We sell musical toys for children from three years through toy shops and mail order. For next season we want a battery toy elephant that walks, plays tunes and flashes lights.

1. It looks like a friendly circus elephant: pink, with large ears, a raised trunk, and a turquoise cap and saddle.
2. One switch starts and stops walking, tunes and lights together. A child of three works it alone.
3. It walks forward on four moving legs, at 30 mm/s or more on a level hard floor indoors.
4. It fits our gift carton, inside 210 mm long, 150 mm wide and 170 mm high, fully assembled.
5. It weighs no more than 320 g with its cells.
6. It runs on 3 V, takes no more than 0.9 W at work, and lasts 5 hours on one set of cells that any shop sells.
7. It survives our own abuse tests: a press of 110 N from above, a pull of 70 N on any outer part, 70 N sideways on a foot, and a twist of 0.45 N m on any leg.
8. Any gap that the drive closes stays under 5 mm or over 12 mm, so that no finger is caught.
9. Children will hold a leg while it runs. Nothing may break or overheat.
10. An adult changes the cells with a screwdriver. A child can't open the compartment, and no small part comes loose when it is opened.
11. It is to pass EN 71-1 and EN 62115.
12. We expect to sell 100,000 a year. Cost ex works, without cells, should be no more than 4.00 euros.

Please propose the layout, materials and processes.

---

**What the brief asks of the drive**

At 320 g the toy weighs 3.1 N. I aim for one step cycle a second and about 40 mm a cycle, which leaves room over 30 mm/s. Five hours at 0.9 W take 4.5 Wh. The hardest load is 70 N sideways on a foot: with the hip 35 mm up, that is 70 × 35 = 2,450 N mm at the leg's pivot.

**Four legs from one crank**

| Choice | Options | Decision |
|---|---|---|
| Drive | one motor for all legs; one motor for each pair | One. A second motor and gear train work against 4.00 euros and would need synchronising |
| Rear legs | links from the front crank; a second crank driven by gears | Links. The axes lie 72 mm apart, so gears would need a train of wheels through the cells' space |
| Cells | two AA; two AAA | AA. At about 2.4 Wh each they give 4.8 Wh; AAA hold less than half of that |
| Held leg | slip clutch; fuse alone | Clutch, with a fuse behind it. A fuse doesn't limit what a child's hand puts into the gears |

The crank shaft lies across the toy, 37 mm high and 72 mm ahead of the rear hips. Its two throws of 3 mm stand 180 degrees apart. Each front leg turns on its crank pin, while a slot above slides on a fixed peg 12 mm over the shaft. The foot therefore runs round an oval and lifts. Each rear leg swings on a body peg and is pushed and pulled by a link, 12 mm above the hip. All legs swing asin(3/12) = 14.5 degrees each way, and diagonal legs step together.

In one turn the rear feet give 4 × 35 × 0.25 = 35 mm. The front feet give 2 × (34.6 × 0.49 + 6) = 46 mm. The feet slip a little, and the toy covers about 40 mm. The rear feet don't lift: the returning one slides forward. That is the price of the simple links.

The crank sits well forward so that the centre of mass, estimated at 34 mm ahead of the rear hips, stays behind the standing diagonal, which crosses the middle at 36 mm. That margin is thin and must be tested.

**Torque: enough to walk, little enough to hold**

A size 130 motor gives 0.59 mN m at 2,900 rpm. One turn a second needs 48:1. A 10-tooth pinion on a 30-tooth crown turns the drive across the toy, and two steps of 10 to 40 follow.

| At the crank | mN m |
|---|---|
| Lifting the front: 3.1 N × 34/72 × 3 mm | 4.4 |
| Walking with friction, estimated | 11 |
| Motor at work: 0.59 × 48 × 60 per cent | 17 |
| Clutch slips, greased / dry, estimated | 30 to 35 / 50 |
| Motor stalls, spent / new cells, estimated | 60 / 80 |

By these estimates the clutch slips before the motor stalls, even when it is dry and the cells are spent. Six ramped face teeth on a nylon dog carry the acetal output gear, held by a spring of 0.77 N/mm × 6 mm = 4.6 N. Nylon on acetal keeps friction low when the grease has gone. A fuse that holds 0.2 A lies in the motor's circuit on the board.

The crown and middle gears turn on 2 mm steel pins with 0.1 mm play. The cranks' hubs run in the gear case. These loads need no ball bearings.

**Pivots for a sideways foot**

The leg pegs are 9 mm thick at the root with a 2.2 mm screw pilot, a section modulus of 71 mm³. They see 2,450/71 = 35 MPa, near the limit of ABS. A 6 mm peg would see 118 MPa and break. The tip steps down to 6 mm so that a screw with an 8 mm washer head can hold the leg. A pad and two ribs back each hip peg.

**Fingers and arches**

The front arch has a radius of 28 mm, which keeps more than 12 mm round the moving leg. The rear arch is close over and ahead of its leg. Behind the leg it opens as a wedge, so somewhere along it the gap lies between 5 and 12 mm. That breaks the rule. Before release the arch must step back behind the leg, straight from under 5 mm to more than 12 mm all through the swing; the hip peg's wider wall then has to be checked for the side load.

**Materials and moulds for 100,000 a year**

At this volume, moulding suits every shell and gear. Front legs, cranks and links are the same on both sides, which saves three moulds and serves the cost aim.

| Pieces | Material | Process and what it asks |
|---|---|---|
| Body, trunk, legs | ABS | moulded, drawn sideways; walls 1.4 to 1.5 mm, drafted ribs |
| Head back and face | ABS | moulded, drawn fore and aft |
| Cap, saddle | translucent ABS | moulded, drawn upward; slides notch the tabs |
| Gear case, tray, door, knob | ABS | moulded |
| Gears, cranks, links | acetal | moulded; low friction |
| Clutch dog | PA6 | moulded |
| Crank shaft | free-cutting steel | drawn 3 mm hexagon, ends turned; the flats clock the cranks |
| Contacts | DC01 steel, nickel plated | stamped |
| Springs | spring steel | coiled |
| Board | FR4 | etched, parts placed |

Motor, 28 mm speaker, slide switch, three 5 mm lamps, gear pins, shaft clip, sockets, plugs and screws are bought. All 21 screws are 2.6 mm and form their own thread.

**Wires that can't reach the gears**

The plus lead runs from the cells through the tail switch to the board, so the one switch stops everything. Thirteen wires are soldered to their parts on the bench: one joins tray and switch, and twelve end in six keyed plugs. The lamps' wires lie in two cleats on top of the gear case.

**Assembly, and one closed door**

The gearbox, head and battery tray are built first. The left link and body half go onto the gearbox. Then come board, tray, speaker, switch, lamps, head and plugs, the right link and the right half. Legs follow, then the saddle snaps on, and cells and door come last. The saddle's square hooks don't release and it covers a body screw, so the toy isn't meant to be repaired. Only the cells are changed, through a belly door whose screw stays in it.

**Check against the brief**

| Need | Verdict |
|---|---|
| 1 Looks | met: pink shells, ears 131 mm across, raised trunk, turquoise cap and saddle |
| 2 One switch | met; 2 mm travel, ease for a child to be tested |
| 3 Speed 30 mm/s | 35 to 40 mm/s calculated at one turn a second and 3 mm throw; to be worked out anew for the smaller throw of need 8 and tested, also as cells run down |
| 4 Carton | met: about 186 × 131 × 150 mm, inside 210 × 150 × 170 mm |
| 5 Mass 320 g | estimated at 245 g, nearer 280 g piece by piece; to be weighed |
| 6 3 V, 0.9 W, 5 h | 0.3 A × 3 V = 0.9 W; 4.8 Wh give 5.3 h; to be tested, little margin |
| 7 Press, pull, side load | to be tested; pegs at 35 MPa have little margin. That leaves out the notch at the root, rounded by only 0.6 mm at the hips and left sharp on the cranks, and the front cranks' bored hubs, 8.2 mm thick; both must be worked out before release |
| 7 Twist 0.45 N m | to be tested, above all at the rear. Near dead centre the clutch can't relieve the link, which then takes 0.45/0.012 = 37.5 N. As a plain strut 2 mm thick it would bow at about 25 N, so it is 3 mm thick: 25 × 1.5³ = 84 N. That sum leaves out the link's slot and the offset of its pin; the test has to include dead centre |
| 8 Finger gaps | met in the front arches; missed behind the rear legs, and under a front foot, which lifts about 6 mm, with heel and toe curved up 1.5 mm more. Missed under a rear heel and toe too: with the leg swung back the heel stands 46.7 × (1 − cos 32.5°) = 7.3 mm off the floor, and with it swung forward the toe stands 46.7 × (1 − cos 28.5°) = 5.7 mm off it. Before release the throw must shrink until the whole sole of every foot stays under 5 mm all through its swing, with gears and clutch to suit a faster crank; then every gap has to be measured |
| 9 Held leg | clutch and fuse provided; to be tested |
| 10 Cells | screwed door with a captive screw; the hold of door and screw to be tested |
| 11 Standards | to be tested; need 8 must be settled first |
| 12 Cost | not costed; pieces, bought parts and assembly must be priced before release. One motor, shared pieces and thread-forming screws serve it |

One more weak spot: I expect the toy to rock onto its returning front foot on downhill slopes from about 2 degrees. The brief asks for level floors, so I accept that.

The changes required before release aren't in the model yet: it still has the 3 mm throw with its present gears and clutch, and the wedge-shaped gap behind the rear legs.

design.py (build123d, millimetres) builds the pieces and their assembly, and ends with product, the parts list, where each made piece names the folder of its shop programs. Its other words: bodies: what moves as one, the first standing still; joins: how the copies of a body hold; joints: a tree, each at 0 in the pose drawn; holds_by: the pair that keeps a setting, or hand, or load; flexible: thin and springy; stops: copies that meet at the end of a range; loops: pins that close a linkage; couples: gears, screws, belts and cables; cables: drawn only; order: each copy with the way it comes from, and how far; show: about six seconds of the product at work; along: threaded on before the wire is fixed; yearly: how many are made in a year; spec: the ratings, loads, sizes and flows of such a product; turn: leaves its place by turning; drives: what moves each axis; balances: it walks, flies, swims or balances. Part 1 of 2:

FILE: design.py
"""Walking musical elephant toy: one motor, a 48:1 gearbox with a slip clutch, and two opposed cranks that work four legs.

The toy walks toward +y. Pieces that are drawn sideways from the mould are modelled with X forward, Y up and Z outward;
the head shells with X across, Y up and Z away from their seam. A moulded shell is its outside less its hollow.
"""

import math
from functools import cache

from build123d import *


# Moulding and screws
DRAFT = 0.7  # degrees on ribs, bosses and cores
RIB = 1.1
PLAY = 0.3  # on the diameter of moulded pivots
SCREW_D, SCREW_L, SCREW_PITCH, SCREW_HEAD_D, SCREW_HEAD_H = 2.6, 8, 1.17, 4.9, 2.15  # thread-forming pan head; it locks itself in its pilot
FLANGE_D, FLANGE_H = 8, 0.6  # the same screw with a washer head
DOOR_SCREW_L, WAIST_D, WAIST_L, CAPTIVE_HOLE = 14, 1.9, 8, 2.3  # the battery door's screw is blunt, with a waist under its head
PILOT_D, CLEAR_D, BOSS_D, LEAD_IN = 2.2, 2.9, 5.4, 0.4
WELL_D, WELL_WALL, WELL_FLOOR, CUP_DEPTH = 5.3, 1.15, 1.5, 1
LIP_H, LIP_GAP = 1.4, 0.08

# Walking linkage
HIP_Z = 35  # height of the rear hips
CRANK = (72, 37)  # so far forward that the centre of mass stays behind the diagonal of the standing feet
THROW, LEVER = 3, 12  # crank radius; rise of the guide pegs over the crank and of the link pins over the hips
CRANK_TURN = -37
GUIDE = (CRANK[0], CRANK[1] + LEVER)
LINK_L = math.hypot(CRANK[0], HIP_Z + math.sqrt(LEVER**2 - THROW**2) - CRANK[1])
SWING = math.degrees(math.asin(THROW / LEVER))  # of every leg, to each side
LINK_X, LINK_T, LINK_W, LINK_RIM, LINK_PLAY, LINK_PIN_LEAD = 23.8, 3, 7.6, 1.6, 0.2, 1  # thick enough not to bow when a rear leg is twisted at dead centre
LINK_GUIDE, LINK_GUIDE_D, LINK_SLOT_W = (12, 45.2), 2.4, 4.2  # a pin of the gear case in a slot of the link aims it at the body's window
RECESS_X, LEG_X, ROOT_END, PEG_END = 29, 29.5, 36.7, 39  # hip floor, a leg's open face, and the step and the end of its pivot
ROOT_D, ROOT_BLEND, PEG_D = 9, 0.6, 6  # a pivot's root bears 70 N sideways on the foot at 35 MPa; its tip takes the washer head
LINK_EYE = ROOT_D + PLAY + 0.1  # the crank pin is thicker there by its draft
GUIDE_D, GUIDE_END = 5, 36  # the guide peg's sizes are the link pin's too
HIP_PAD_D, HIP_PAD_X, HIP_RIB_T, HIP_RIB_X, HIP_RIB_AT = 13, 26.3, 1.3, 23.5, 3  # a pad and two ribs behind each hip peg
FINGER = 13

# Body: side outline, the point it swells round, half width, and how full it is in plan and in section
BODY_WALL, BODY_RIB = 1.5, 1.3
BODY_OUTLINE = [(-41.5, 56), (-39, 42), (-32, 31.5), (-22, 25), (-8, 21), (15, 19.2), (40, 19), (62, 19.3), (76, 20.8), (86.5, 27), (92.5, 39), (93.5, 54),
                (88.5, 68.5), (74, 80), (51, 85.5), (25, 87.3), (0, 86.2), (-14, 84), (-28, 78.5), (-37.5, 69)]
BODY = dict(outline=BODY_OUTLINE, centre=(20, 54), depth=42.8, full=(2.45, 2.2))
TAIL_PATH = [(-20, 76), (-28, 76), (-35, 74.3), (-40.6, 69), (-44, 62), (-45.8, 56.5), (-47, 51.5)]
TAIL_GIRTH = [(0, 3), (5, 5.5), (10, 7.2), (16, 8), (21, 7.2), (26.5, 5.5), (31, 4.6), (35.5, 5.1), (39, 3.8), (41.5, 0.5)]  # distance along, radius
TAIL_BLEND = 1.2
REAR_ARCH = ((0, 39), 16, 55, 2.5)  # centre, radius, and flare behind and ahead in degrees
FRONT_ARCH = ((CRANK[0], CRANK[1] + 10), FINGER + 15, 14, 14)  # it stands a finger clear of the leg all through the step
SHOULDER_D = 20  # room for the crank and the link's eye
SLOT_Z, SLOT_PITCH, SLOT_W, SLOT_X = 47.9, 4.45, 1.3, 5.5
SLOT_FLOORS = [-35.9, -36, -36.3, -35.8, -35]  # y of each slot's floor, from the lowest up
BODY_SCREWS = [(-24, 34, 9, 20), (10, 75, 17, 32), (42, 73.5, 17, 30), (85.5, 59.5, 9, 18)]  # y, z, boss top, pilot floor
BODY_LIPS = [(-45, -10, 15, 48), (-17, 0, 75, 90), (31, 39, 80, 90), (53, 100, 15, 65)]  # stretches of the seam that lap
CASE_POSTS, CASE_PEG_D, CASE_PEG_H = [(63, 56.5, 27), (17, 60.5, 40)], 4, 4  # y, z, floor of the post's bore
LED_D, LED_FLANGE_D, LED_FLANGE_H, LED_H, LED_LEG_X, LED_LEG_L = 5, 5.8, 1, 8.6, 1.25, 4  # 5 mm lamp
BACK_LEDS, BACK_LED_Z = (15, 22), 84.3

# Head: half of its outline seen from behind, an ear's outline, and what they carry
HEAD_Y, HEAD_WALL = 67, 1.4
HEAD_HALF = [(0, 70.5), (14, 71.5), (27, 75.5), (35.5, 82.5), (40.5, 91), (41.5, 100), (40, 110), (37, 120), (33.3, 131), (27.5, 140), (15, 147), (0, 148.5)]
HEAD_CENTRE, HEAD_DEPTH, FACE_DEPTH, HEAD_FULL = (0, 103), 28, 25.5, (2.3, 2.3)
EAR_OUTLINE = [(41, 90.6), (49, 92.6), (54.4, 97.7), (56.5, 103), (56.9, 106.5), (59.2, 109.6), (62.6, 114.5), (65.4, 127), (61.6, 140.3), (52, 148), (43.5, 148.4),
               (35.8, 145), (28.7, 138.7), (23.5, 128), (22.5, 112), (26, 98), (33, 91.3)]
EAR_CENTRE, EAR_BACK, EAR_FRONT, EAR_FULL, EAR_BLEND = (46, 124), 9.5, 7.5, (2.6, 2.6), 2
DISH_AT, DISH_R, DISH_FLOOR = (48.5, 128), 22, 5.3  # hollow of the ear's front
HEAD_SCREWS = [(47.7, 129.4, -3.5, 3.8), (26.4, 101, 9, 19)]  # x, z, boss top and pilot floor in the face
CROWN_Z, CROWN_FALL = 140, 9  # ridge of the deck under the cap, and its slope fore and aft
NECK_W, NECK_L, NECK_Z, NECK_SHELF, NECK_WALL, NECK_FLANGE, NECK_GAP = 28, 18, 67.6, 2, 2, 2, 0.4  # oval collar in the body's shelf
NECK_GROOVE = NECK_SHELF / 2 + 0.3  # half its height
SHELF_Y, SHELF_LIP = HEAD_Y - NECK_L / 2 - 5, 3.5  # rear edge of the shelf, and the lip that stiffens it
EYE_BALLS = [((13.5, 117, 15.6), 10), ((15, 118.3, 21.3), 4.8)]  # their caps are an eye and its pupil
NOSE_Z, NOSE_SEAT, NOSE_RIM, NOSE_WALL = 96, FACE_DEPTH + 1, 1.2, 2.2  # the trunk's seat: height, stand-out, rim and floor
TRUNK_R, TRUNK_SCREW_X, TRUNK_SCREW, NOSTRIL_D = 13, 8.3, (21, -4), 4.5
TRUNK_PATH = [(-4, 0), (0, 0), (4, -0.3), (13, -2.3), (22, -4), (30, -0.5), (34, 8), (34, 17), (33, 25)]
TRUNK_GIRTH = [(0, 13.3), (4, TRUNK_R), (12, 11.6), (24, 9.3), (38, 7.7), (49, 6.7), (55, 7.3), (58.5, 6.8), (60, 4), (60.3, 0.5)]
CAP_HALF = [(0, -22), (19, -19), (27.5, -6), (26.6, 0), (23.4, 5.3), (18.5, 8), (14, 7.8), (8, 9.2), (0, 10)]  # over the deck's ridge
CAP_CENTRE, CAP_BACK, CAP_FRONT, CAP_FULL, CAP_GAP = (0, -7), 20.3, 18.5, (2.8, 2.6), 0.25
CAP_TAB_X, CAP_TAB_T, CAP_TAB_L, CAP_WAIST, CAP_TAB_DROP = 11, 1.4, 10, 6, 4.6

# Saddle: each step's height over the body, half width, rear and front edge, corner radius and edge radius
SADDLE_STEPS = [(2.2, 48, -10.5, 38, 22, 1.4), (5.2, 39, -6, 34.5, 15, 2.4), (7.8, 27.7, -1.5, 31, 8, 2.2)]
SADDLE_HEM, SADDLE_PLAN_Z, SADDLE_GAP, SADDLE_WALL, SADDLE_DRAFT = 62.5, 99.3, 0.15, 1.5, 1
PIP_Y, PIP_D, PIP_TOP = 27, 2.2, 97.8
TABS = [(1.5, 1), (28.5, -1)]  # y of each pair's ledge, and the way it bends
TAB_X, TAB_W, TAB_T, TAB_GAP, TAB_END, TAB_NECK_TOP = 3.5, 8, 1.95, 0.3, 76.2, 83.3
CATCH_Z, CATCH, CATCH_PLAY, CATCH_LAND, CATCH_RAMP, LEDGE_T = 79, 0.85, 0.2, 0.7, 28, 1.2  # square underneath, ramped on both parts for the way in

# Legs: outlines about the pivot. Each sole is a rocker; a front one is curved about its crank pin
LEG_WALL, HUB_D, HUB_PROUD = 1.5, 11.9, 0.3
LEG = dict(centre=(0, -22), depth=21, full=(3.2, 4), lean=0.025, tilt=0.0035)
ROCKER_RISE, ROCKER_R = 12, 46.7
REAR_LEG = [(13.8, -29.5), (13.5, -15), (13, 0), (11, 11), (6, 16.3), (0, 17.7), (-6, 16.3), (-11.5, 10), (-14.5, -2), (-17.3, -16), (-19.3, -26), (-18, -30.5)]
FRONT_SOLE = 34.6  # under the crank pin: the toy nods 2 degrees as it changes feet
FRONT_LEG_HALF = [(13.8, -30), (14.9, -25), (14.3, -17.5), (13.4, -9), (13, 2), (11.8, 12.5), (7, 19), (0, 21)]

# Gearbox: 10 to 30 on the crown in module 0.5, then 10 to 40 twice in module 0.6
MODULE, CROWN_MODULE, PINION_TEETH, CROWN_TEETH, WHEEL_TEETH, SHIFT, THINNING = 0.6, 0.5, 10, 30, 40, 0.3, 0.05
GEAR_CENTRES = MODULE * (PINION_TEETH + WHEEL_TEETH) / 2  # contact ratio 1.46, and 1.06 with the play of every bore taken up
MIDDLE_WAY, CROWN_WAY = 130, 162.5  # degrees from each axis to the next
MIDDLE = (CRANK[0] + GEAR_CENTRES * math.cos(math.radians(MIDDLE_WAY)), CRANK[1] + GEAR_CENTRES * math.sin(math.radians(MIDDLE_WAY)))
CROWN = (MIDDLE[0] + GEAR_CENTRES * math.cos(math.radians(CROWN_WAY)), MIDDLE[1] + GEAR_CENTRES * math.sin(math.radians(CROWN_WAY)))
GEAR_PIN_D, GEAR_PIN_L, GEAR_BORE, GEAR_HUB_D = 2, 22, 2.1, 4
GEAR_LAND, CROWN_WAIST, MIDDLE_WAIST = 4, -3.5, -0.5  # a bore's straight land, and where the two core pins meet
GEAR_LEFT, GEAR_RIGHT = -8.9, 8.7  # hub ends; the crown's thrust goes to the left
CROWN_R, CROWN_BACK, CROWN_FLOOR, CROWN_TOP = 8.8, -4.7, -3.2, -2.2
CROWN_TOOTH = [(7.3, 0.95, 0.38), (8.5, 1.45, 0.22)]  # radius, width at root and tip
MIDDLE_WHEEL, MIDDLE_PINION, OUTPUT_WHEEL = (-8.2, -5.3), (-3, 4), (-0.5, 3)  # from and to along the axis
WEB_R, WEB_T = 9.6, 1.5  # a wheel is thinned inside its rim
PINION_L, PINION_GAP, PRESS = 5, 5.6, 0.08
SHAFT_AF, SHAFT_L, SHAFT_GRIP, SHAFT_TIP_D, SHAFT_LEAD = 3, 44, 4.5, 2.4, 30  # drawn hexagon wire with turned ends
RING_AT, RING_D, GROOVE_W = 2.4, 2.6, 0.65  # a ring groove near each end, which the crank's hub closes into
CLIP_D, CLIP_T, CLIP_OUT = 2.3, 0.6, 6.3  # DIN 6799 clip behind the dog; it takes the spring's thrust
# The greased clutch lets go over the teeth's crests at 30 to 35 mN m, and at 50 when dry; the motor stalls at 80 on new cells and 60 on spent ones
DOG_R, DOG_T, DOG_TEETH, DOG_TOOTH, DOG_RAMP = 6, 2, 6, (2.3, 2.5, 0.7), 35  # tooth: length, width, height
SLEEVE_D, JOURNAL_PLAY = 5.5, 0.16  # the dog's sleeve at its root; play on the diameter of sleeve and crank journals
DOG_BACK, DOG_END, DOG_PLAY = OUTPUT_WHEEL[0] - DOG_T, 8.6, 0.06
SPRING_D, SPRING_WIRE, SPRING_COILS, SPRING_FREE = 7, 0.5, 3, 12  # 4.6 N between the output gear and the right crank's hub, 5.2 N on the crests
CASE_IN, CASE_WALL, CASE_GEAR_R, CASE_CROWN_R = 9, 1, 13, 11
CASE_OUT = CASE_IN + CASE_WALL
CASE_SCREWS, CASE_LOBE_R, CASE_FILL = [(36, 46.6), (77.5, 53), (21, 66.8)], 4.3, ((76, 49), 6)  # the fill joins the front screw's drum to the gears'
MOTOR_WINDOWS = [(1.5, 7, -3, 9), (10, 18, -8, 4)]  # they cool the motor: from and to along it, and about its axis
CLEATS, CLEAT_L, CLEAT_GAP, CLEAT_W = (10, 33), 9, 2, 2  # the lamps' wires lie in them, clear of the body's screw tubes
JOURNAL_D, DISC_X, DISC_T, DISC_D = 8.2, 21.8, 1.8, 17  # the disc is wider than the body's hole, so a crank can't be pulled out
SPRING_L = CASE_IN - OUTPUT_WHEEL[1]
MOTOR_D, MOTOR_FLATS, MOTOR_L, MOTOR_CAP, MOTOR_BOSS_D = 20.4, 15.4, 25.1, 5, 6.15  # size 130 can
MOTOR_BOSS_H, MOTOR_TAIL, MOTOR_SHAFT_D, MOTOR_SHAFT_L = 1.6, 2.1, 2, 11.8
MOTOR_TAG_AT, MOTOR_TAG_OFF, MOTOR_TAG_W, MOTOR_TAG_L = 7.6, 1.69, 1.2, 4.3  # the 130's tags stand diagonally, 15.2 by 3.38 apart
MOTOR_COLLAR_D, MOTOR_COLLAR_H, MOTOR_COLLAR_GAP = 3.1, 0.3, 0.3  # the insulator round each tag, and its room in the gear case
MOTOR_Y, MOTOR_PLAY = CROWN[0] - PINION_GAP - MOTOR_SHAFT_L, 0.15
CASE_TOP = CROWN[1] + MOTOR_D / 2 + 0.3 + CASE_WALL

# Two AA cells (IEC LR6, 14.5 x 50.5 at most) in a belly tray
CELL_D, CELL_L, CELL_PIP_D, CELL_PIP_H, CELL_X, CELL_Z = 14.3, 50.3, 5.1, 1.2, 10.2, 31.4
TRAY_Y, TRAY_L, TRAY_W, TRAY_WALL, TRAY_ROOF = 20.2, 57.2, 35.6, 1.2, 38.9  # middle, and inside sizes
LUG_YS, LUG_Z, LUG_T, LUG_L, LUG_OUT, LUG_FORK = (18, 36), 28, 1.5, 7, 3, BODY_RIB + PLAY
HATCH_L, HATCH_W, DOOR_GAP, DOOR_SCREW_Y, DOOR_SEAT_Z, SPACER_Y = TRAY_L + TRAY_WALL, 37.4, 0.2, -0.5, 23, 40
DOOR_BOSS_Z = DOOR_SEAT_Z + WAIST_L  # the door's sleeve is deep enough to take all of the screw's thread
TONGUE_W, TONGUE_L, TONGUE_Z, TONGUE_T = 10, 2.4, 20.8, 1.3
CONTACT_T, CONTACT_W, CONTACT_Z, CONTACT_TAG, BRIDGE_BAR = 0.3, 8.5, 24.6, (3, 6), 2.2  # tag: width, height
BARB_AT, BARB_L, BARB_OUT, CONTACT_GRIP = 10, 2, 0.4, 0.05  # a contact wedges in its tapered slot, and a barb on each edge bites
STUD_D, STUD_H = 2.4, 0.7  # embossed on the cell's axis: the plus pip bears on it, or it centres the spring at minus
RAIL_GAP, RAIL_W, RAIL_OUT = 6.5, 2.4, 1.5  # the rails stand out past the stud: the pip reaches it between them, a reversed cell's flat end doesn't
COIL_D, COIL_WIRE, COIL_TURNS, COIL_FREE = 4.8, 0.5, 5, 8.7  # 3.2 N on the shortest cell, 49.2, and 5.3 N on the longest; it takes no set when shut
COIL_L = TRAY_L - 2 * CONTACT_T - STUD_H - CELL_L
SIGN_L, SIGN_W, SIGN_DEPTH, SIGN_AT = 6, 1.2, 0.25, 18  # plus and minus in the roof over each cell
CONTACT_H, STUD_AT = TRAY_ROOF - CONTACT_Z, CELL_Z - CONTACT_Z
CONTACT_EYE, CONTACT_EYE_AT = 1.5, CONTACT_H + CONTACT_TAG[1] - 1.5

# Speaker, switch and board
SPEAKER_AT, SPEAKER_SHEET, SPEAKER_CLIP = (-31, 54), 0.5, 8
SPEAKER_D = 28  # outside diameter
SPEAKER_H = 5  # depth over all
SPEAKER_RIM = 2  # width of the gasket on the rim
SPEAKER_RIM_H = 0.6  # gasket thickness
SPEAKER_TRAY = 2.6  # basket depth, rim to floor
SPEAKER_FLOOR = 22  # diameter of the basket's floor
SPEAKER_CUP = 13.5  # magnet cup diameter
SPEAKER_VENT = 2.2  # vents in the floor
SWITCH_AT = (-33.3, 74.2)
SLIDE_SWITCH_L = 8.5  # body length along the travel
SLIDE_SWITCH_W = 3.7  # body width
SLIDE_SWITCH_H = 3.5  # body height, along the lever
SLIDE_SWITCH_TURN = 0  # 0: lever up from the board, 90: lever level with the board
SLIDE_SWITCH_MID = 1.75  # height of the body's middle above the board
SLIDE_SWITCH_LEVER = 4  # how far the lever stands out
SLIDE_SWITCH_LEVER_X = 2  # lever size along the travel
SLIDE_SWITCH_LEVER_Y = 1.5  # lever size across
SLIDE_SWITCH_TRAVEL = 2  # travel from one position to the next
SLIDE_SWITCH_WAYS = 2  # positions
SLIDE_SWITCH_PINS = [[-2.5, 0], [0, 0], [2.5, 0]]  # pins' places on the board, x and y
SLIDE_SWITCH_PEGS = []  # x of the frame's solder legs, if it has them
SLIDE_SWITCH_PIN = 0.6  # pin width
KNOB_W, KNOB_H, KNOB_FLANGE, KNOB_LIFT = 3.6, 7.6, (4.4, 5.4, 0.9), 0.15  # the flange keeps it in the body
KNOB_SPARE, KNOB_GRIP = 0.4, 0.03  # free way past each end of the travel; pinch on the lever
BOARD_AT, BOARD_SIZE, BOARD_HOLES = (-15, -11.7, 58), (34, 28, 1), [(-13.3, 0), (13.3, -10.3)]  # upright behind the motor, where a finger reaches its sockets
BOARD_HOLE_D, BOARD_PILOT_FLOORS = 3, (30, 27)
SOCKET_SIZE, SOCKET_OFF, SOCKET_WALL, SOCKET_FLOOR = (4.5, 3.5, 4.5), 0.45, 0.5, 1  # JST ZH, two ways, top entry; its middle lies off the row of pins
PIN_PITCH, PIN_D, PIN_L, PIN_HOLE, PLUG_TOP, PLUG_KEY, PLUG_GRIP = 1.5, 0.5, 2.7, 0.7, 5.6, 1.2, 0.03
BOARD_SOCKETS = {"supply": (-13.6, -10.6, 0), "motor": (-6.4, -10.6, 0), "speaker": (4.8, -10.6, 0),
                 "rear lamp": (-12, 10.6, 180), "front lamp": (-4.8, 10.6, 180), "cap lamp": (2.4, 10.6, 180)}  # between the pins, and turn

UP = (Align.CENTER, Align.CENTER, Align.MIN)
DOWN = (Align.CENTER, Align.CENTER, Align.MAX)
SIDE = Plane.YZ.location
TURNED = Rot(0, 180, 0)
BACK = Plane.XZ.offset(-HEAD_Y).location


def symmetric(half):
    """A closed outline from its right half, which starts and ends on the middle line."""
    return half + [(-x, y) for x, y in half[-2:0:-1]]


def rim(outline, grow=0, count=56):
    """Evenly spaced points on the smooth curve through an outline, moved outward by grow."""
    curve = Edge.make_spline([Vector(*p) for p in outline], periodic=True)
    return [curve.position_at(k / count) + curve.tangent_at(k / count).cross(Vector(0, 0, grow)) for k in range(count)]


def ring(points):
    return Wire([Edge.make_spline(points, periodic=True, parameters=list(range(len(points) + 1)))])


def dome(outline, centre, depth, full, grow=0, under=0, lean=0, tilt=0):
    """A cushion lofted over an outline, depth high over its centre. full: 2 is round, 4 nearly square, along X and along Y.
    lean gives draft, tilt thins it toward +Y. It runs a little past Z = 0, or closes again at the depth under."""
    points, sections = rim(outline, grow), []
    for k in range(-11 if under else -2, 12):
        angle = math.radians(87 * k / 11)
        rise = math.sin(angle) / (math.cos(angle) ** full[1] + abs(math.sin(angle)) ** full[1]) ** (1 / full[1])
        fx, fy = ((1 - abs(rise) ** n) ** (1 / n) * (1 - lean * rise) for n in full)
        flat = [(centre[0] + (p.X - centre[0]) * fx, centre[1] + (p.Y - centre[1]) * fy) for p in points]
        height = rise * (grow + (under if under and rise < 0 else depth))
        sections.append(ring([Vector(x, y, height * (1 - tilt * (y - centre[1]))) for x, y in flat]))
    return Solid.make_loft(sections)


def limb(path, girth, grow=0, count=30):
    """A round limb lofted along a path in XY."""
    spine, side = (Edge.make_spline([Vector(*p) for p in points]) for points in (path, girth))
    spots = [side.position_at(k / count) - side.tangent_at(k / count).cross(Vector(0, 0, grow)) for k in range(count + 1)]
    stations = [(min(max(p.X / spine.length, 0), 1), p.Y) for p in spots if p.Y > 0.3]
    return Solid.make_loft([Wire.make_circle(r, Plane(spine.position_at(t), (0, 0, -1), spine.tangent_at(t))) for t, r in stations])


def slope(run, draft=DRAFT):
    return abs(run) * math.tan(math.radians(draft))


def post(x, y, d, tip, root, draft=DRAFT):
    """A round boss or core along Z, d across at its tip and drafted toward its root."""
    return Solid.make_cone(d / 2, d / 2 + slope(root - tip, draft), abs(root - tip), Plane((x, y, tip), z_dir=(0, 0, root - tip)))


def rib(x0, x1, y0, y1, tip, root):
    """A rib or core along Z, of these sizes at its tip and drafted toward its root."""
    ends = [(tip, 0), (root, slope(root - tip))]
    (x0, x1), (y0, y1) = sorted((x0, x1)), sorted((y0, y1))
    return Solid.make_loft([Wire.make_polygon([(x0 - g, y0 - g, z), (x1 + g, y0 - g, z), (x1 + g, y1 + g, z), (x0 - g, y1 + g, z)]) for z, g in ends], ruled=True)


def pilot(x, y, mouth, floor, d=PILOT_D):
    """A cored hole along Z, d across at its mouth, with lead-in and draft."""
    depth = abs(floor - mouth)
    corners = [(0, 0), (d / 2 + LEAD_IN, 0), (d / 2, LEAD_IN), (d / 2 - slope(depth - LEAD_IN), depth), (0, depth)]
    hole = Solid.revolve(Face(Wire.make_polygon([(r, 0, z) for r, z in corners])), 360, Axis.Z)
    return Plane((x, y, mouth), z_dir=(0, 0, floor - mouth)).location * hole


def past_seam(size=400):
    """All that lies beyond a shell's seam; the hollow takes a larger one than the outside."""
    return Solid.make_box(size, size, size / 8, Plane((-size / 2, -size / 2, -size / 8)))


def lap(outline, wall, stretches, tongue):
    """The tongue of a lapped seam, or the rebate that takes it, along these stretches of the outline."""
    outer, inner, longer = (-wall / 2 - LIP_GAP / 2, 0.05 - wall, 0) if tongue else (-wall / 2 + LIP_GAP / 2, -wall - 0.5, 0.3)
    with BuildPart() as band:
        with BuildSketch():
            add(Face(ring(rim(outline, outer)), [ring(rim(outline, inner))]))
            add([Pos((x0 + x1) / 2, (y0 + y1) / 2) * Face.make_rect(x1 - x0 + longer, y1 - y0 + longer) for x0, x1, y0, y1 in stretches], mode=Mode.INTERSECT)
        extrude(amount=LIP_H + longer / 2, dir=(0, 0, -1 if tongue else 1))
    return band.part


def well(x, y, meets, top):
    """Screw well and clearance hole, over a boss that ends at Z = meets."""
    return post(x, y, WELL_D, meets + WELL_FLOOR, top) + Solid.make_cylinder(CLEAR_D / 2, 2 * WELL_FLOOR, Plane((x, y, meets - WELL_FLOOR / 2)))


def well_tube(x, y, meets, top):
    """The tube round a screw well, with a cup that centres the boss."""
    return post(x, y, WELL_D + 2 * WELL_WALL, meets - CUP_DEPTH, top) - post(x, y, BOSS_D + PLAY, meets, meets - 2 * CUP_DEPTH, 8)


# Body


@cache
def body_skin(grow=0, whole=False):
    return dome(**BODY, grow=grow, under=BODY["depth"] * whole)


def head_skin(depth, grow=0, under=0):
    return dome(symmetric(HEAD_HALF), HEAD_CENTRE, depth, HEAD_FULL, grow, under)


def hip_recess(centre, radius, behind, ahead, grow=0):
    """The arch that a leg swings in, open downward."""
    wires = []
    for z, r in ((RECESS_X - grow, radius + grow), (RECESS_X + 20, radius + grow + slope(20, 2))):
        left, top, right = (Vector(*centre, z) + Vector(r, 0).rotate(Axis.Z, angle) for angle in (180 - behind, 90, ahead))
        low_left, low_right = Vector(left.X - slope(left.Y, behind), 0, z), Vector(right.X + slope(right.Y, ahead), 0, z)
        wires.append(Wire([Edge.make_three_point_arc(left, top, right), *Wire.make_polygon([right, low_right, low_left, left], close=False).edges()]))
    return Solid.make_loft(wires, ruled=True)


def leg_pivot(x, y, base):
    """The stepped peg that a leg turns on, with the pilot for its screw."""
    with BuildPart() as peg:
        add(post(x, y, ROOT_D - 2 * slope(ROOT_END - RECESS_X), ROOT_END, base))
        add(post(x, y, PEG_D, PEG_END, ROOT_END))
        chamfer([peg.edges().filter_by(GeomType.CIRCLE).filter_by_position(Axis.Z, z - 0.01, z + 0.01).sort_by(SortBy.RADIUS)[-1] for z in (ROOT_END, PEG_END)], LEAD_IN)
        add(pilot(x, y, PEG_END, base), mode=Mode.SUBTRACT)
    return peg.part


@cache
def flank():
    """The outside that both body halves share."""
    with BuildPart() as half:
        add(body_skin(0, True))
        add(limb(TAIL_PATH, TAIL_GIRTH))
        fillet(half.edges(Select.NEW), TAIL_BLEND)
        slots = [rib(-60, floor, z - SLOT_W / 2, z + SLOT_W / 2, SLOT_X, 30) for k, floor in enumerate(SLOT_FLOORS) for z in [SLOT_Z + k * SLOT_PITCH]]
        add([slot - limb(TAIL_PATH, TAIL_GIRTH, 0.3) for slot in slots], mode=Mode.SUBTRACT)
        add(past_seam())
        add([hip_recess(*arch) for arch in (REAR_ARCH, FRONT_ARCH)], mode=Mode.SUBTRACT)
        add(post(*CRANK, SHOULDER_D + 2 * BODY_WALL, RECESS_X, 5, 8))
        add(leg_pivot(0, HIP_Z, RECESS_X))
        fillet([e for e in half.edges().filter_by(GeomType.CIRCLE) if (e.arc_center - Vector(0, HIP_Z, RECESS_X)).length < 0.01 and e.radius > PILOT_D], ROOT_BLEND)
        add(post(*GUIDE, GUIDE_D, GUIDE_END, RECESS_X))  # front leg's guide peg
        chamfer(half.edges().filter_by(GeomType.CIRCLE).filter_by_position(Axis.Z, GUIDE_END - 0.01, GUIDE_END + 0.01), LEAD_IN)
        with BuildSketch(Plane.XY.offset(RECESS_X)):  # ways for the crank pin and the link pin
            with Locations(CRANK):
                Circle(THROW + ROOT_D / 2 + 0.5)
            with BuildLine(mode=Mode.PRIVATE) as swing:
                CenterArc((0, HIP_Z), LEVER, 89 - SWING, 2 * SWING + 2)
            SlotArc(swing.wire(), GUIDE_D + 1.2)
        extrude(amount=-BODY_WALL - 0.5, mode=Mode.SUBTRACT)
    return half.part


def saddle_ledge(y, way):
    """A wall under the back, with a lip that is ramped above and square below."""
    land = CATCH_Z + CATCH_LAND
    corners = [(-LEDGE_T, CATCH_Z), (CATCH, CATCH_Z), (CATCH, land), (0, land + slope(CATCH, 90 - CATCH_RAMP)), (0, 90), (-LEDGE_T, 90)]
    with BuildPart() as ledge:
        with BuildSketch() as section:
            Polygon(*[(y + way * u, z) for u, z in corners][::way], align=None)
        with BuildSketch(Plane.XY.offset(RECESS_X)):
            offset(section.sketch, slope(RECESS_X), kind=Kind.INTERSECTION)
        loft(ruled=True)
    return ledge.part


def body_outside(right):
    with BuildPart() as half:
        add(flank())
        if right:
            add([well(y, z, -meets, 45) for y, z, meets, _ in BODY_SCREWS], mode=Mode.SUBTRACT)
    return half.part


@cache
def body_room():
    """The hollow that both body halves share, less its ribs and with its openings along the seam."""
    (sw_y, sw_z), sw_w, sw_h, (sp_y, sp_z) = SWITCH_AT, SLIDE_SWITCH_W, SLIDE_SWITCH_H, SPEAKER_AT
    sw_end, wall_x = SLIDE_SWITCH_L / 2 + 0.1, BODY["depth"]
    with BuildPart() as room:
        add(body_skin(-BODY_WALL, True))
        add(limb(TAIL_PATH, TAIL_GIRTH, -BODY_WALL))
        fillet(room.edges(Select.NEW), BODY_WALL / 2)
        add(SIDE.inverse() * BACK * head_skin(HEAD_DEPTH, NECK_GAP, FACE_DEPTH))  # the head nests in the shoulders
        add(past_seam(420))
        add([hip_recess(*arch, BODY_WALL) for arch in (REAR_ARCH, FRONT_ARCH)], mode=Mode.SUBTRACT)
        add(post(*CRANK, SHOULDER_D, RECESS_X - BODY_WALL, 5, 8))
        add(post(*GUIDE, GUIDE_D - 3, GUIDE_END - BODY_WALL, RECESS_X - BODY_WALL - 0.5))  # core of the guide peg
        add(post(0, HIP_Z, HIP_PAD_D, HIP_PAD_X, RECESS_X), mode=Mode.SUBTRACT)
        for y in (HIP_RIB_AT, -HIP_RIB_AT):  # they tie the hip peg to the belly
            add(rib(y - HIP_RIB_T / 2, y + HIP_RIB_T / 2, 15, HIP_Z + ROOT_D / 2, HIP_RIB_X, RECESS_X), mode=Mode.SUBTRACT)
        with BuildSketch(Plane.XZ.offset(-LUG_Z)):  # battery hatch, drafted toward the seam
            with Locations((TRAY_Y, 0)):
                Trapezoid(HATCH_L + 2 * slope(HATCH_W / 2), HATCH_W / 2, 90 - DRAFT, align=(Align.CENTER, Align.MIN))
        extrude(amount=15)
        for y in LUG_YS:  # forks for the tray's lugs
            add(rib(y - BODY_RIB / 2, y + BODY_RIB / 2, 15, LUG_Z + LUG_T + 3, TRAY_W / 2 + TRAY_WALL + 0.3, wall_x), mode=Mode.SUBTRACT)
            add(rib(y - 1, y + 1, LUG_Z - 0.05, LUG_Z + LUG_T + 0.2, TRAY_W / 2 + TRAY_WALL + LUG_OUT + 0.2, TRAY_W / 2))
        add(rib(SHELF_Y, 100, NECK_Z - NECK_SHELF / 2, NECK_Z + NECK_SHELF / 2, 0, wall_x), mode=Mode.SUBTRACT)  # neck shelf
        add(rib(SHELF_Y, SHELF_Y + BODY_RIB, NECK_Z, NECK_Z + SHELF_LIP, 0, wall_x), mode=Mode.SUBTRACT)
        with BuildSketch(Plane.XZ.offset(-NECK_Z)):
            with Locations((HEAD_Y, 0)):
                Ellipse((NECK_L + PLAY) / 2, (NECK_W + PLAY) / 2)
        extrude(amount=NECK_SHELF, both=True)
        for y, z, floor in CASE_POSTS:  # posts that hold the gearbox
            add(post(y, z, CASE_PEG_D + 2.6, CASE_OUT + 0.1, wall_x + 1), mode=Mode.SUBTRACT)
            add(post(y, z, CASE_PEG_D + 0.25 - 2 * slope(floor - CASE_OUT), floor, CASE_OUT))
        add(rib(sp_y - 0.15 - BODY_RIB, sp_y - 0.15, sp_z - SPEAKER_D / 2 - 1.5, sp_z + SPEAKER_D / 2 + 1.5, 0, wall_x), mode=Mode.SUBTRACT)  # speaker baffle
        with BuildSketch(Plane.YZ.offset(sp_y)):
            with Locations((sp_z, 0)):
                Circle(SPEAKER_D / 2 - SPEAKER_RIM)
        extrude(amount=-2 * RIB)
        for z in (sp_z - SPEAKER_CLIP, sp_z + SPEAKER_CLIP):  # clips behind the speaker's rim
            add(rib(sp_y - 0.5, sp_y + 3.2, z - BODY_RIB / 2, z + BODY_RIB / 2, 10, wall_x), mode=Mode.SUBTRACT)
        with BuildSketch(Plane.YZ.offset(sp_y - 0.03)):
            with Locations((sp_z, 0)):
                Circle(SPEAKER_D / 2 + 0.1)
        extrude(amount=SPEAKER_RIM_H + SPEAKER_SHEET + 0.1)
        cradle = rib(sw_y - sw_end - RIB, sw_y + sw_end + RIB, sw_z - 0.1 - RIB, 90, 0.9, wall_x)  # its end walls lap over the switch
        reach = (KNOB_FLANGE[0] + SLIDE_SWITCH_TRAVEL) / 2 + KNOB_SPARE - slope(20)
        add(cradle - rib(sw_y - reach, sw_y + reach, sw_z + 0.3, 95, 20, 0), mode=Mode.SUBTRACT)
        add(rib(sw_y - sw_end, sw_y + sw_end, sw_z - 0.05, sw_z + sw_h + 0.2, sw_w / 2 + 0.1, 0))
        reach = (KNOB_W + SLIDE_SWITCH_TRAVEL) / 2 + KNOB_SPARE
        add(rib(sw_y - reach, sw_y + reach, sw_z + sw_h + 1, 90, KNOB_W / 2 + 0.2, 0))  # slot for the knob
        for y, way in TABS:  # windows and ledges for the saddle's tabs
            add(rib(y - way * LEDGE_T / 2, y + way * (TAB_GAP + TAB_T + CATCH), CATCH_Z, 89, TAB_X + TAB_W + TAB_GAP, 0))
            add(saddle_ledge(y, way), mode=Mode.SUBTRACT)
        with BuildSketch(Plane.XZ.offset(-BACK_LED_Z)):  # lamp seats
            with Locations(*[(y, 0) for y in BACK_LEDS]):
                Circle(LED_D / 2 + 0.05)
        extrude(amount=-6)
    return room.part


def body_hollow(right):
    with BuildPart() as room:
        add(body_room())
        add(lap(BODY_OUTLINE, BODY_WALL, BODY_LIPS, not right), mode=Mode.ADD if right else Mode.SUBTRACT)
        if right:
            add([well_tube(y, z, -meets, 45) for y, z, meets, _ in BODY_SCREWS], mode=Mode.SUBTRACT)
        else:
            bosses = BODY_SCREWS + [(BOARD_AT[1] + v, BOARD_AT[2] - u, -BOARD_AT[0], floor) for (u, v), floor in zip(BOARD_HOLES, BOARD_PILOT_FLOORS)]
            add([post(y, z, BOSS_D, top, 45) - pilot(y, z, top, floor) for y, z, top, floor in bosses], mode=Mode.SUBTRACT)
    return room.part


def make_body_right():
    with BuildPart() as half:
        add(body_outside(True))
        add(body_hollow(True), mode=Mode.SUBTRACT)
    return half.part


def make_body_left():
    with BuildPart() as half:
        add(body_outside(False))
        add(body_hollow(False), mode=Mode.SUBTRACT)
        mirror(about=Plane.XY, mode=Mode.REPLACE)
    return half.part


# Saddle


def saddle_step(height, half_width, rear, front, corner, edge, inset=0):
    """One step of the saddle: the body's skin, raised, within a rounded plan."""
    with BuildPart() as step:
        with BuildSketch(Plane.XY.offset(SADDLE_PLAN_Z)):
            with Locations((0, (rear + front) / 2)):
                RectangleRounded(2 * (half_width - inset), front - rear - 2 * inset, corner - inset)
        extrude(amount=SADDLE_HEM - 3 - SADDLE_PLAN_Z, taper=-SADDLE_DRAFT)
        add(SIDE * body_skin(height - inset, True), mode=Mode.INTERSECT)
        if not inset:
            top = step.faces().sort_by(Axis.Z)[-1]
            fillet([e for e in top.outer_wire().edges() if e.bounding_box().max.Z > SADDLE_HEM], edge)
    return step.part


def under_hem(size=400):
    return Pos(0, 0, SADDLE_HEM) * past_seam(size)


def saddle_outside():
    with BuildPart() as saddle:
        for step in SADDLE_STEPS:
            add(saddle_step(*step))
        add(post(0, PIP_Y, PIP_D, PIP_TOP, PIP_TOP - 5, 2))
        fillet(saddle.edges().sort_by(Axis.Z)[-1], PIP_D * 0.4)
    return saddle.part


def across_tabs(y, way, corners):
    half = TAB_X + TAB_W + 0.5
    return Solid.extrude(Face(Wire.make_polygon([(-half, y + way * u, z) for u, z in corners])), (2 * half, 0, 0))


def saddle_catch(y, way):
    """The notch across a pair of tabs, carried out from under the saddle. Its floor is square: the saddle goes on once, and each hook bears over 70 N."""
    deep, floor = CATCH + CATCH_PLAY, CATCH_Z - CATCH_PLAY
    return across_tabs(y, way, [(-60, floor), (deep, floor), (deep, TAB_NECK_TOP - deep), (0, TAB_NECK_TOP), (-60, TAB_NECK_TOP)])


def saddle_hollow():
    ramp = CATCH_Z - CATCH_PLAY - CATCH_LAND
    with BuildPart() as room:
        add(SIDE * body_skin(SADDLE_GAP, True))
        for step in SADDLE_STEPS:
            add(saddle_step(*step, SADDLE_WALL))
        add(under_hem(420))
        for y, way in TABS:
            with BuildPart(mode=Mode.SUBTRACT):
                add([rib(s * TAB_X, s * (TAB_X + TAB_W), y + way * TAB_GAP, y + way * (TAB_GAP + TAB_T), TAB_END, PIP_TOP) for s in (1, -1)])
                add(across_tabs(y, way, [(TAB_GAP - slope(1, CATCH_RAMP), ramp + 1), (TAB_GAP + slope(3, CATCH_RAMP), ramp - 3), (-1, ramp - 3)]), mode=Mode.SUBTRACT)  # lead-in
                add(saddle_catch(y, way), mode=Mode.SUBTRACT)
    return room.part


def make_saddle():
    with BuildPart() as saddle:
        add(saddle_outside())
        add(saddle_hollow(), mode=Mode.SUBTRACT)
    return saddle.part


# Head, trunk and cap


def over_deck(drop=0):
    """What lies over the crown's deck on one side of the seam."""
    return Solid.extrude(Face(Wire.make_polygon([(-50, CROWN_Z - drop - z * math.tan(math.radians(CROWN_FALL)) + up, z) for z, up in ((-12, 0), (40, 0), (40, 30), (-12, 30))])), (100, 0, 0))


def ears(depth, grow=0, under=0):
    right = dome(EAR_OUTLINE, EAR_CENTRE, depth, EAR_FULL, grow, under)
    return [right, right.mirror(Plane.YZ)]


def dishes(grow=0):
    return [Pos(s * DISH_AT[0], DISH_AT[1], DISH_FLOOR + DISH_R) * Rot(90, 0, 0) * Rot(0, 0, 90) * Solid.make_sphere(DISH_R + grow) for s in (1, -1)]


def collar(grow, low, high):
    """A stretch of the oval neck."""
    return Solid.extrude(Face(Wire.make_ellipse(NECK_W / 2 + grow, NECK_L / 2 + grow, Plane.XZ.offset(-low))), (0, high - low, 0))


def head_screws():
    return [(s * x, z, top, floor) for x, z, top, floor in HEAD_SCREWS for s in (1, -1)]


def head_outside(face):
    with BuildPart() as shell:
        add(head_skin(FACE_DEPTH, 0, HEAD_DEPTH) if face else head_skin(HEAD_DEPTH, 0, FACE_DEPTH))
        add(over_deck(), mode=Mode.SUBTRACT)
        add([ear - dish for ear, dish in zip(ears(EAR_FRONT, 0, EAR_BACK), dishes())] if face else ears(EAR_BACK, 0, EAR_FRONT))
        fillet(shell.edges(Select.NEW), EAR_BLEND)
        add(collar(NECK_FLANGE, NECK_Z + NECK_GROOVE, NECK_Z + 10))
        add(collar(0, NECK_Z - NECK_GROOVE, NECK_Z + NECK_GROOVE))
        add(collar(NECK_FLANGE, NECK_Z - NECK_GROOVE - NECK_WALL, NECK_Z - NECK_GROOVE))
        add(past_seam())
        if face:
            for (x, z, out), radius in EYE_BALLS:
                with Locations((x, z, out), (-x, z, out)):
                    Sphere(radius, rotation=(0, 90, 0))
            add(post(0, NOSE_Z, 2 * (TRUNK_R + NOSE_RIM), NOSE_SEAT + NOSE_RIM, FACE_DEPTH - 10, 15))
            add(post(0, NOSE_Z, 2 * TRUNK_R + PLAY, NOSE_SEAT, NOSE_SEAT + 2, 5), mode=Mode.SUBTRACT)
            with Locations(*[(s * TRUNK_SCREW_X, NOSE_Z, NOSE_SEAT) for s in (1, -1)]):
                Hole(CLEAR_D / 2, NOSE_WALL + 0.5)
        else:
            add([well(x, z, -top, HEAD_DEPTH) for x, z, top, _ in head_screws()], mode=Mode.SUBTRACT)
    return shell.part


def head_hollow(face):
    with BuildPart() as room:
        add(head_skin(FACE_DEPTH if face else HEAD_DEPTH, -HEAD_WALL))
        add(over_deck(HEAD_WALL), mode=Mode.SUBTRACT)
        for ear, dish in zip(ears(EAR_FRONT if face else EAR_BACK, -HEAD_WALL), dishes(HEAD_WALL)):
            add(ear - dish if face else ear)
        add(collar(-NECK_WALL, NECK_Z - 6, NECK_Z + 12))
        add(collar(NECK_FLANGE - NECK_WALL, NECK_Z + NECK_GROOVE + NECK_WALL, NECK_Z + 12))
        add(past_seam(420))
        with BuildSketch(Plane.XZ.offset(-CROWN_Z - 1)):  # lamp seat and the slots for the cap's tabs
            Circle(LED_D / 2 + 0.05)
            with Locations((CAP_TAB_X, 0), (-CAP_TAB_X, 0)):
                Rectangle(CAP_TAB_T + PLAY, CAP_WAIST + PLAY)
        extrude(amount=5)
        if face:
            (x, z, out), radius = EYE_BALLS[0]
            with Locations((x, z, out), (-x, z, out)):
                Sphere(radius - HEAD_WALL, rotation=(0, 90, 0))
            add(post(0, NOSE_Z, 2 * TRUNK_R - 0.6, NOSE_SEAT - NOSE_WALL, FACE_DEPTH - 12, 15))
            add([post(x, z, BOSS_D, top, FACE_DEPTH) - pilot(x, z, top, floor) for x, z, top, floor in head_screws()], mode=Mode.SUBTRACT)
        else:
            add([well_tube(x, z, -top, HEAD_DEPTH) for x, z, top, _ in head_screws()], mode=Mode.SUBTRACT)
    return room.part


def make_head_back():
    with BuildPart() as shell:
        add(head_outside(False))
        add(head_hollow(False), mode=Mode.SUBTRACT)
    return shell.part


def make_face_shell():
    with BuildPart() as shell:
        add(head_outside(True))
        add(head_hollow(True), mode=Mode.SUBTRACT)
    return shell.part


def trunk_pilot():
    return Rot(0, 90, 0) * pilot(-TRUNK_SCREW_X, 0, 0, SCREW_L - 0.5)


def trunk_outside(right):
    with BuildPart() as half:
        add(limb(TRUNK_PATH, TRUNK_GIRTH, count=40))
        split(bisect_by=Plane.YZ)
        add(past_seam())
        add(trunk_pilot(), mode=Mode.SUBTRACT)
        if right:
            add(well(*TRUNK_SCREW, 0, TRUNK_R), mode=Mode.SUBTRACT)
    return half.part


def trunk_hollow(right):
    with BuildPart() as room:
        add(limb(TRUNK_PATH, TRUNK_GIRTH, -HEAD_WALL, 40))
        add(past_seam(420))
        with BuildSketch(Plane.XZ.offset(-TRUNK_PATH[-1][1] + 7)):
            with Locations((TRUNK_PATH[-1][0] + 0.2, 0)):
                Circle(NOSTRIL_D / 2)
        extrude(amount=-10)
        add(rib(-1, SCREW_L + 0.8, -BOSS_D / 2, BOSS_D / 2, TRUNK_SCREW_X - BOSS_D / 2, TRUNK_R + 1), mode=Mode.SUBTRACT)  # root boss
        if right:
            add(well_tube(*TRUNK_SCREW, 0, TRUNK_R), mode=Mode.SUBTRACT)
        else:
            add(post(*TRUNK_SCREW, BOSS_D, 0, TRUNK_R) - pilot(*TRUNK_SCREW, 0, SCREW_L - 0.7), mode=Mode.SUBTRACT)
    return room.part


def make_trunk_right():
    with BuildPart() as half:
        add(trunk_outside(True))
        add(trunk_hollow(True), mode=Mode.SUBTRACT)
    return half.part


def make_trunk_left():
    with BuildPart() as half:
        add(trunk_outside(False))
        add(trunk_hollow(False), mode=Mode.SUBTRACT)
        mirror(about=Plane.XY, mode=Mode.REPLACE)
    return half.part


def under_deck(drop=0, reach=100):
    """All that lies under the crown's deck, with the ridge at the origin."""
    fall = slope(reach, CROWN_FALL)
    corners = [(0, 0), (reach, -fall), (reach, -reach), (-reach, -reach), (-reach, -fall)]
    return Solid.extrude(Face(Wire.make_polygon([(-reach, y, z - drop) for y, z in corners])), (2 * reach, 0, 0))


def cap_skin(grow=0):
    return Plane.XZ.location * dome(symmetric(CAP_HALF), CAP_CENTRE, CAP_BACK, CAP_FULL, grow, CAP_FRONT)


def cap_notches(side):
    """The two notches of one tab, which the deck slides into, carried out sideways."""
    with BuildPart() as notches:
        with Locations(*[(side * (CAP_TAB_X + 18), s * (CAP_WAIST / 2 + 1.5), 0) for s in (1, -1)]):
            Box(40, 3, 10)
        add(under_deck(-CAP_GAP), mode=Mode.INTERSECT)
        add(under_deck(HEAD_WALL + 0.05), mode=Mode.SUBTRACT)
    return notches.part


def cap_outside():
    with BuildPart() as cap:
        add(cap_skin())
        add(under_deck(-CAP_GAP))
    return cap.part


def cap_hollow():
    with BuildPart() as room:
        add(cap_skin(-HEAD_WALL))
        add(under_deck(-CAP_GAP, 110))
        for s in (1, -1):
            tab = rib(s * CAP_TAB_X - CAP_TAB_T / 2, s * CAP_TAB_X + CAP_TAB_T / 2, -CAP_TAB_L / 2, CAP_TAB_L / 2, -CAP_TAB_DROP, 10)
            add(tab - cap_notches(s), mode=Mode.SUBTRACT)
    return room.part


def make_cap():
    with BuildPart() as cap:
        add(cap_outside())
        add(cap_hollow(), mode=Mode.SUBTRACT)
    return cap.part


# Legs and linkage


def rocker(radius, rise, angles):
    return [(radius * math.sin(math.radians(a)), rise - radius * math.cos(math.radians(a))) for a in angles]


def leg_outline(front):
    return symmetric(rocker(FRONT_SOLE, 0, (0, 6, 12, 17)) + FRONT_LEG_HALF) if front else rocker(ROCKER_R, ROCKER_RISE, (-18, -12, -6, 0, 6, 11, 14)) + REAR_LEG


@cache
def leg_outside(front):
    with BuildPart() as leg:
        add(dome(leg_outline(front), **LEG))
        add(past_seam())
        add(post(0, 0, FLANGE_D + 0.5, PEG_END - LEG_X - 0.2, 25, 1), mode=Mode.SUBTRACT)  # well for the washer-head screw
    return leg.part


@cache
def leg_hollow(front):
    step, seat, bore = ROOT_END - LEG_X + 0.1, PEG_END - LEG_X - 0.2, GUIDE_D + PLAY + 0.1
    with BuildPart() as room:
        add(dome(leg_outline(front), **LEG, grow=-LEG_WALL))
        add(past_seam(420))
        add(post(0, 0, HUB_D, -HUB_PROUD, 25), mode=Mode.SUBTRACT)
        if front:
            for s in (1, -1):  # cheeks of the guide slot
                add(rib(s * bore / 2, s * (bore / 2 + RIB), 3.5, 25, 0, 25), mode=Mode.SUBTRACT)
        else:
            with BuildPart(mode=Mode.SUBTRACT):  # socket for the link's pin, tied to hub and top wall; its core ends on the shell's inner face
                add(post(0, LEVER, bore + 2 * RIB, 0, 25))
                add(rib(-RIB / 2, RIB / 2, 2, LEVER, 0, 25))
                add(rib(-bore / 2 - 0.6, bore / 2 + 0.6, LEVER, 25, 0, 25))
                add(pilot(0, LEVER, 0, 25, bore), mode=Mode.SUBTRACT)
        add(pilot(0, 0, -HUB_PROUD, step, ROOT_D + PLAY))
        add(pilot(0, 0, step, seat + 0.5, PEG_D + PLAY))
    return room.part


def make_front_leg():
    with BuildPart() as leg:
        add(leg_outside(True))
        add(leg_hollow(True), mode=Mode.SUBTRACT)
    return leg.part


def make_rear_leg_right():
    with BuildPart() as leg:
        add(leg_outside(False))
        add(leg_hollow(False), mode=Mode.SUBTRACT)
    return leg.part


def make_rear_leg_left():
    with BuildPart() as leg:
        add(make_rear_leg_right())
        mirror(about=Plane.XY, mode=Mode.REPLACE)
    return leg.part


def make_side_link():
    with BuildPart() as link:
        with BuildSketch():
            Rectangle(LINK_L, LINK_W, align=(Align.MIN, Align.CENTER))
            Circle(LINK_EYE / 2 + LINK_RIM)
            with Locations((LINK_L, 0)):
                Circle(GUIDE_D / 2 + LINK_RIM)
            with Locations((LINK_L - LINK_GUIDE[0], 0)):
                SlotCenterToCenter(2 * THROW, LINK_SLOT_W, mode=Mode.SUBTRACT)
        extrude(amount=LINK_T)
        add(post(LINK_L, 0, GUIDE_D, GUIDE_END - LINK_X, LINK_T))
        chamfer(link.edges().sort_by(Axis.Z)[-1], LINK_PIN_LEAD)
        add(post(LINK_L, 0, GUIDE_D - 2.6, GUIDE_END - LINK_X - 1.8, 0), mode=Mode.SUBTRACT)
        add(pilot(0, 0, 0, LINK_T, LINK_EYE), mode=Mode.SUBTRACT)
    return link.part


def hexagon_bore(mouth, end, fit):
    """The shaft's seat: a lead-in, a drafted way, and at its end a straight stretch, wider than the shaft by fit."""
    grip = end - math.copysign(SHAFT_GRIP, end - mouth)
    with BuildPart() as bore:
        for z, across in ((mouth, SHAFT_AF + max(fit, 0) + 2 * slope(grip - mouth)), (grip, SHAFT_AF + fit), (end, SHAFT_AF + fit)):
            with BuildSketch(Plane.XY.offset(z)):
                RegularPolygon(across / 2, 6, major_radius=False)
        loft(ruled=True)
        add(post(0, 0, SHAFT_AF, mouth + math.copysign(0.5, end - mouth), mouth, 45))
    return bore.part


def make_crank():
    with BuildPart() as crank:
        add(post(0, 0, JOURNAL_D, CASE_IN, DISC_X))
        chamfer(crank.edges().sort_by(Axis.Z)[0], LEAD_IN)
        with Locations((0, 0, DISC_X)):
            Cylinder(DISC_D / 2, DISC_T, align=UP)
        add(leg_pivot(THROW, 0, DISC_X + DISC_T))
        add(hexagon_bore(CASE_IN, SHAFT_L / 2, -PRESS), mode=Mode.SUBTRACT)
    return crank.part

# Gearbox


def gear_outline(teeth, module, addendum):
    """Involute teeth of 20 degrees, the first along +X; pinions are shifted out, wheels shifted in."""
    pressure, pitch, shift = math.radians(20), module * teeth / 2, SHIFT if teeth == PINION_TEETH else -SHIFT
    base, root, tip = pitch * math.cos(pressure), pitch - (1.25 - shift) * module, pitch + (addendum + shift) * module
    involute = lambda a: math.tan(a) - a
    half = lambda r: (math.pi / 2 + 2 * shift * math.tan(pressure) - THINNING / module) / teeth + involute(pressure) - involute(math.acos(min(base / r, 1)))
    spot = lambda k, r, side: Vector(r, 0).rotate(Axis.Z, math.degrees(2 * math.pi * k / teeth + side * half(r)))
    low, edges = max(base, root + 0.1), []
    for k in range(teeth):
        for side in (-1, 1):
            edges.append(Edge.make_line(spot(k, root, side), spot(k, low, side)))
            edges.append(Edge.make_three_point_arc(*(spot(k, r, side) for r in (low, (low + tip) / 2, tip))))
        edges.append(Edge.make_line(spot(k, tip, -1), spot(k, tip, 1)))
        edges.append(Edge.make_line(spot(k, root, 1), spot(k + 1, root, -1)))
    return Face(Wire(edges))


def toothed(teeth, low, high, module=MODULE, addendum=1):
    return Solid.extrude(Pos(0, 0, low) * gear_outline(teeth, module, addendum), (0, 0, high - low))


def meshed(turn, teeth, other_teeth, way):
    """How far the next gear, which lies that way, is turned so that its gap takes this one's tooth."""
    return way + 180 + (way - turn) * teeth / other_teeth + 180 / other_teeth


def gear_bore(left, waist):
    """Straight over a land that ends at the waist, close to the teeth; drafted beyond it, with a lead-in at each end."""
    r, land = GEAR_BORE / 2, waist - GEAR_LAND
    low, high = r + slope(land - left, 0.55), r + slope(GEAR_RIGHT - waist, 0.55)
    with BuildPart() as bore:
        with BuildSketch(Plane.XZ):
            Polygon((0, left), (low + 0.3, left), (low, left + 0.3), (r, land), (r, waist), (high, GEAR_RIGHT - 0.3), (high + 0.3, GEAR_RIGHT), (0, GEAR_RIGHT), align=None)
        revolve(axis=Axis.Z)
    return bore.part


def make_pinion():
    with BuildPart() as gear:
        add(toothed(PINION_TEETH, 0, PINION_L, CROWN_MODULE, 0.8))  # topped, to clear the crown's floor
        Hole((MOTOR_SHAFT_D - PRESS) / 2)
        chamfer(gear.faces().sort_by(Axis.Z)[0].inner_wires()[0].edges(), 0.3)
    return gear.part


def make_crown_gear():
    with BuildPart() as gear:
        add(toothed(PINION_TEETH, GEAR_LEFT, CROWN_BACK))
        with Locations((0, 0, CROWN_BACK)):
            Cylinder(CROWN_R, CROWN_FLOOR - CROWN_BACK, align=UP)
        sections = [Wire.make_polygon([(r, -root / 2, CROWN_FLOOR), (r, root / 2, CROWN_FLOOR), (r, tip / 2, CROWN_TOP), (r, -tip / 2, CROWN_TOP)]) for r, root, tip in CROWN_TOOTH]
        with PolarLocations(0, CROWN_TEETH):
            add(Solid.make_loft(sections, ruled=True))
        add(post(0, 0, GEAR_HUB_D, GEAR_RIGHT, CROWN_FLOOR))
        add(gear_bore(GEAR_LEFT, CROWN_WAIST), mode=Mode.SUBTRACT)
    return gear.part


def make_middle_gear():
    web = MIDDLE_WHEEL[0] + WEB_T
    with BuildPart() as gear:
        add(toothed(WHEEL_TEETH, *MIDDLE_WHEEL))
        add(post(0, 0, 2 * WEB_R, web, MIDDLE_WHEEL[1]), mode=Mode.SUBTRACT)
        add(post(0, 0, 2 * GEAR_HUB_D - 0.2, MIDDLE_PINION[0], web, 2))
        add(toothed(PINION_TEETH, *MIDDLE_PINION))
        add(post(0, 0, GEAR_HUB_D - 0.2, GEAR_RIGHT, MIDDLE_PINION[1], 1))
        add(gear_bore(MIDDLE_WHEEL[0], MIDDLE_WAIST), mode=Mode.SUBTRACT)
    return gear.part


def dog_teeth(grow=0):
    """The ramped face teeth of the slip clutch."""
    length, width, height = DOG_TOOTH
    with BuildPart() as teeth:
        with BuildSketch(Plane.YZ.offset(DOG_R - 0.3 - length / 2)):
            with Locations((0, OUTPUT_WHEEL[0])):
                Trapezoid(width + grow, height + grow / 2, DOG_RAMP, align=(Align.CENTER, Align.MIN))
        tooth = extrude(amount=(length + grow) / 2, both=True, mode=Mode.PRIVATE)
        with PolarLocations(0, DOG_TEETH):
            add(tooth)
    return teeth.part


def make_output_gear():
    with BuildPart() as gear:
        add(toothed(WHEEL_TEETH, *OUTPUT_WHEEL))
        add(dog_teeth(0.1), mode=Mode.SUBTRACT)
        Cylinder((SLEEVE_D + JOURNAL_PLAY) / 2, 20, mode=Mode.SUBTRACT)
        with BuildSketch(Plane.XY.offset(OUTPUT_WHEEL[1])):  # thinned web round the spring's seat
            Circle(WEB_R)
            Circle(SPRING_D / 2 + 0.8, mode=Mode.SUBTRACT)
        extrude(amount=-WEB_T, mode=Mode.SUBTRACT)
    return gear.part


def make_clutch_dog():
    with BuildPart() as dog:
        with Locations((0, 0, OUTPUT_WHEEL[0])):
            Cylinder(DOG_R, DOG_T, align=DOWN)
        add(dog_teeth())
        add(post(0, 0, SLEEVE_D - 2 * slope(DOG_END - OUTPUT_WHEEL[0]), DOG_END, OUTPUT_WHEEL[0]))
        add(hexagon_bore(DOG_BACK, DOG_END, DOG_PLAY), mode=Mode.SUBTRACT)
    return dog.part


def coil(outer, wire, length):
    with BuildPart() as spring:
        Cylinder(outer / 2, length, align=UP)
        Cylinder(outer / 2 - wire, length, align=UP, mode=Mode.SUBTRACT)
    return spring.part


def make_clutch_spring():
    return coil(SPRING_D, SPRING_WIRE, SPRING_L)


def make_crank_shaft():
    with BuildPart() as shaft:
        with BuildSketch():
            RegularPolygon(SHAFT_AF / 2, 6, major_radius=False)
        extrude(amount=SHAFT_L / 2, both=True)
        with BuildSketch(Plane.XZ):
            for s in (1, -1):
                Polygon((SHAFT_TIP_D / 2, s * SHAFT_L / 2), (SHAFT_TIP_D / 2 + slope(1.5, SHAFT_LEAD), s * (SHAFT_L / 2 - 1.5)), (SHAFT_AF, s * SHAFT_L / 2), align=None)
            with Locations(*[(RING_D / 2, s * (SHAFT_L / 2 - RING_AT)) for s in (1, -1)], (CLIP_D / 2, DOG_BACK - GROOVE_W / 2)):
                Rectangle(1, GROOVE_W, align=(Align.MIN, Align.CENTER))
        revolve(axis=Axis.Z, mode=Mode.SUBTRACT)
    return shaft.part


def case_form(grow, height):
    """The case's inside, widened by grow: a drum round each gear and each outer screw, and the motor's box."""
    grow -= slope(height)
    with BuildPart() as form:
        add(rib(MOTOR_Y - MOTOR_L - MOTOR_PLAY - grow, CROWN[0], CROWN[1] - MOTOR_D / 2 - 0.3 - grow, CROWN[1] + MOTOR_D / 2 + 0.3 + grow, height, 0))
        for centre, radius in [(CROWN, CASE_CROWN_R), (MIDDLE, CASE_GEAR_R), (CRANK, CASE_GEAR_R), CASE_FILL] + [(screw, CASE_LOBE_R) for screw in CASE_SCREWS[1:]]:
            add(post(*centre, 2 * (radius + grow), height, 0))
    return form.part
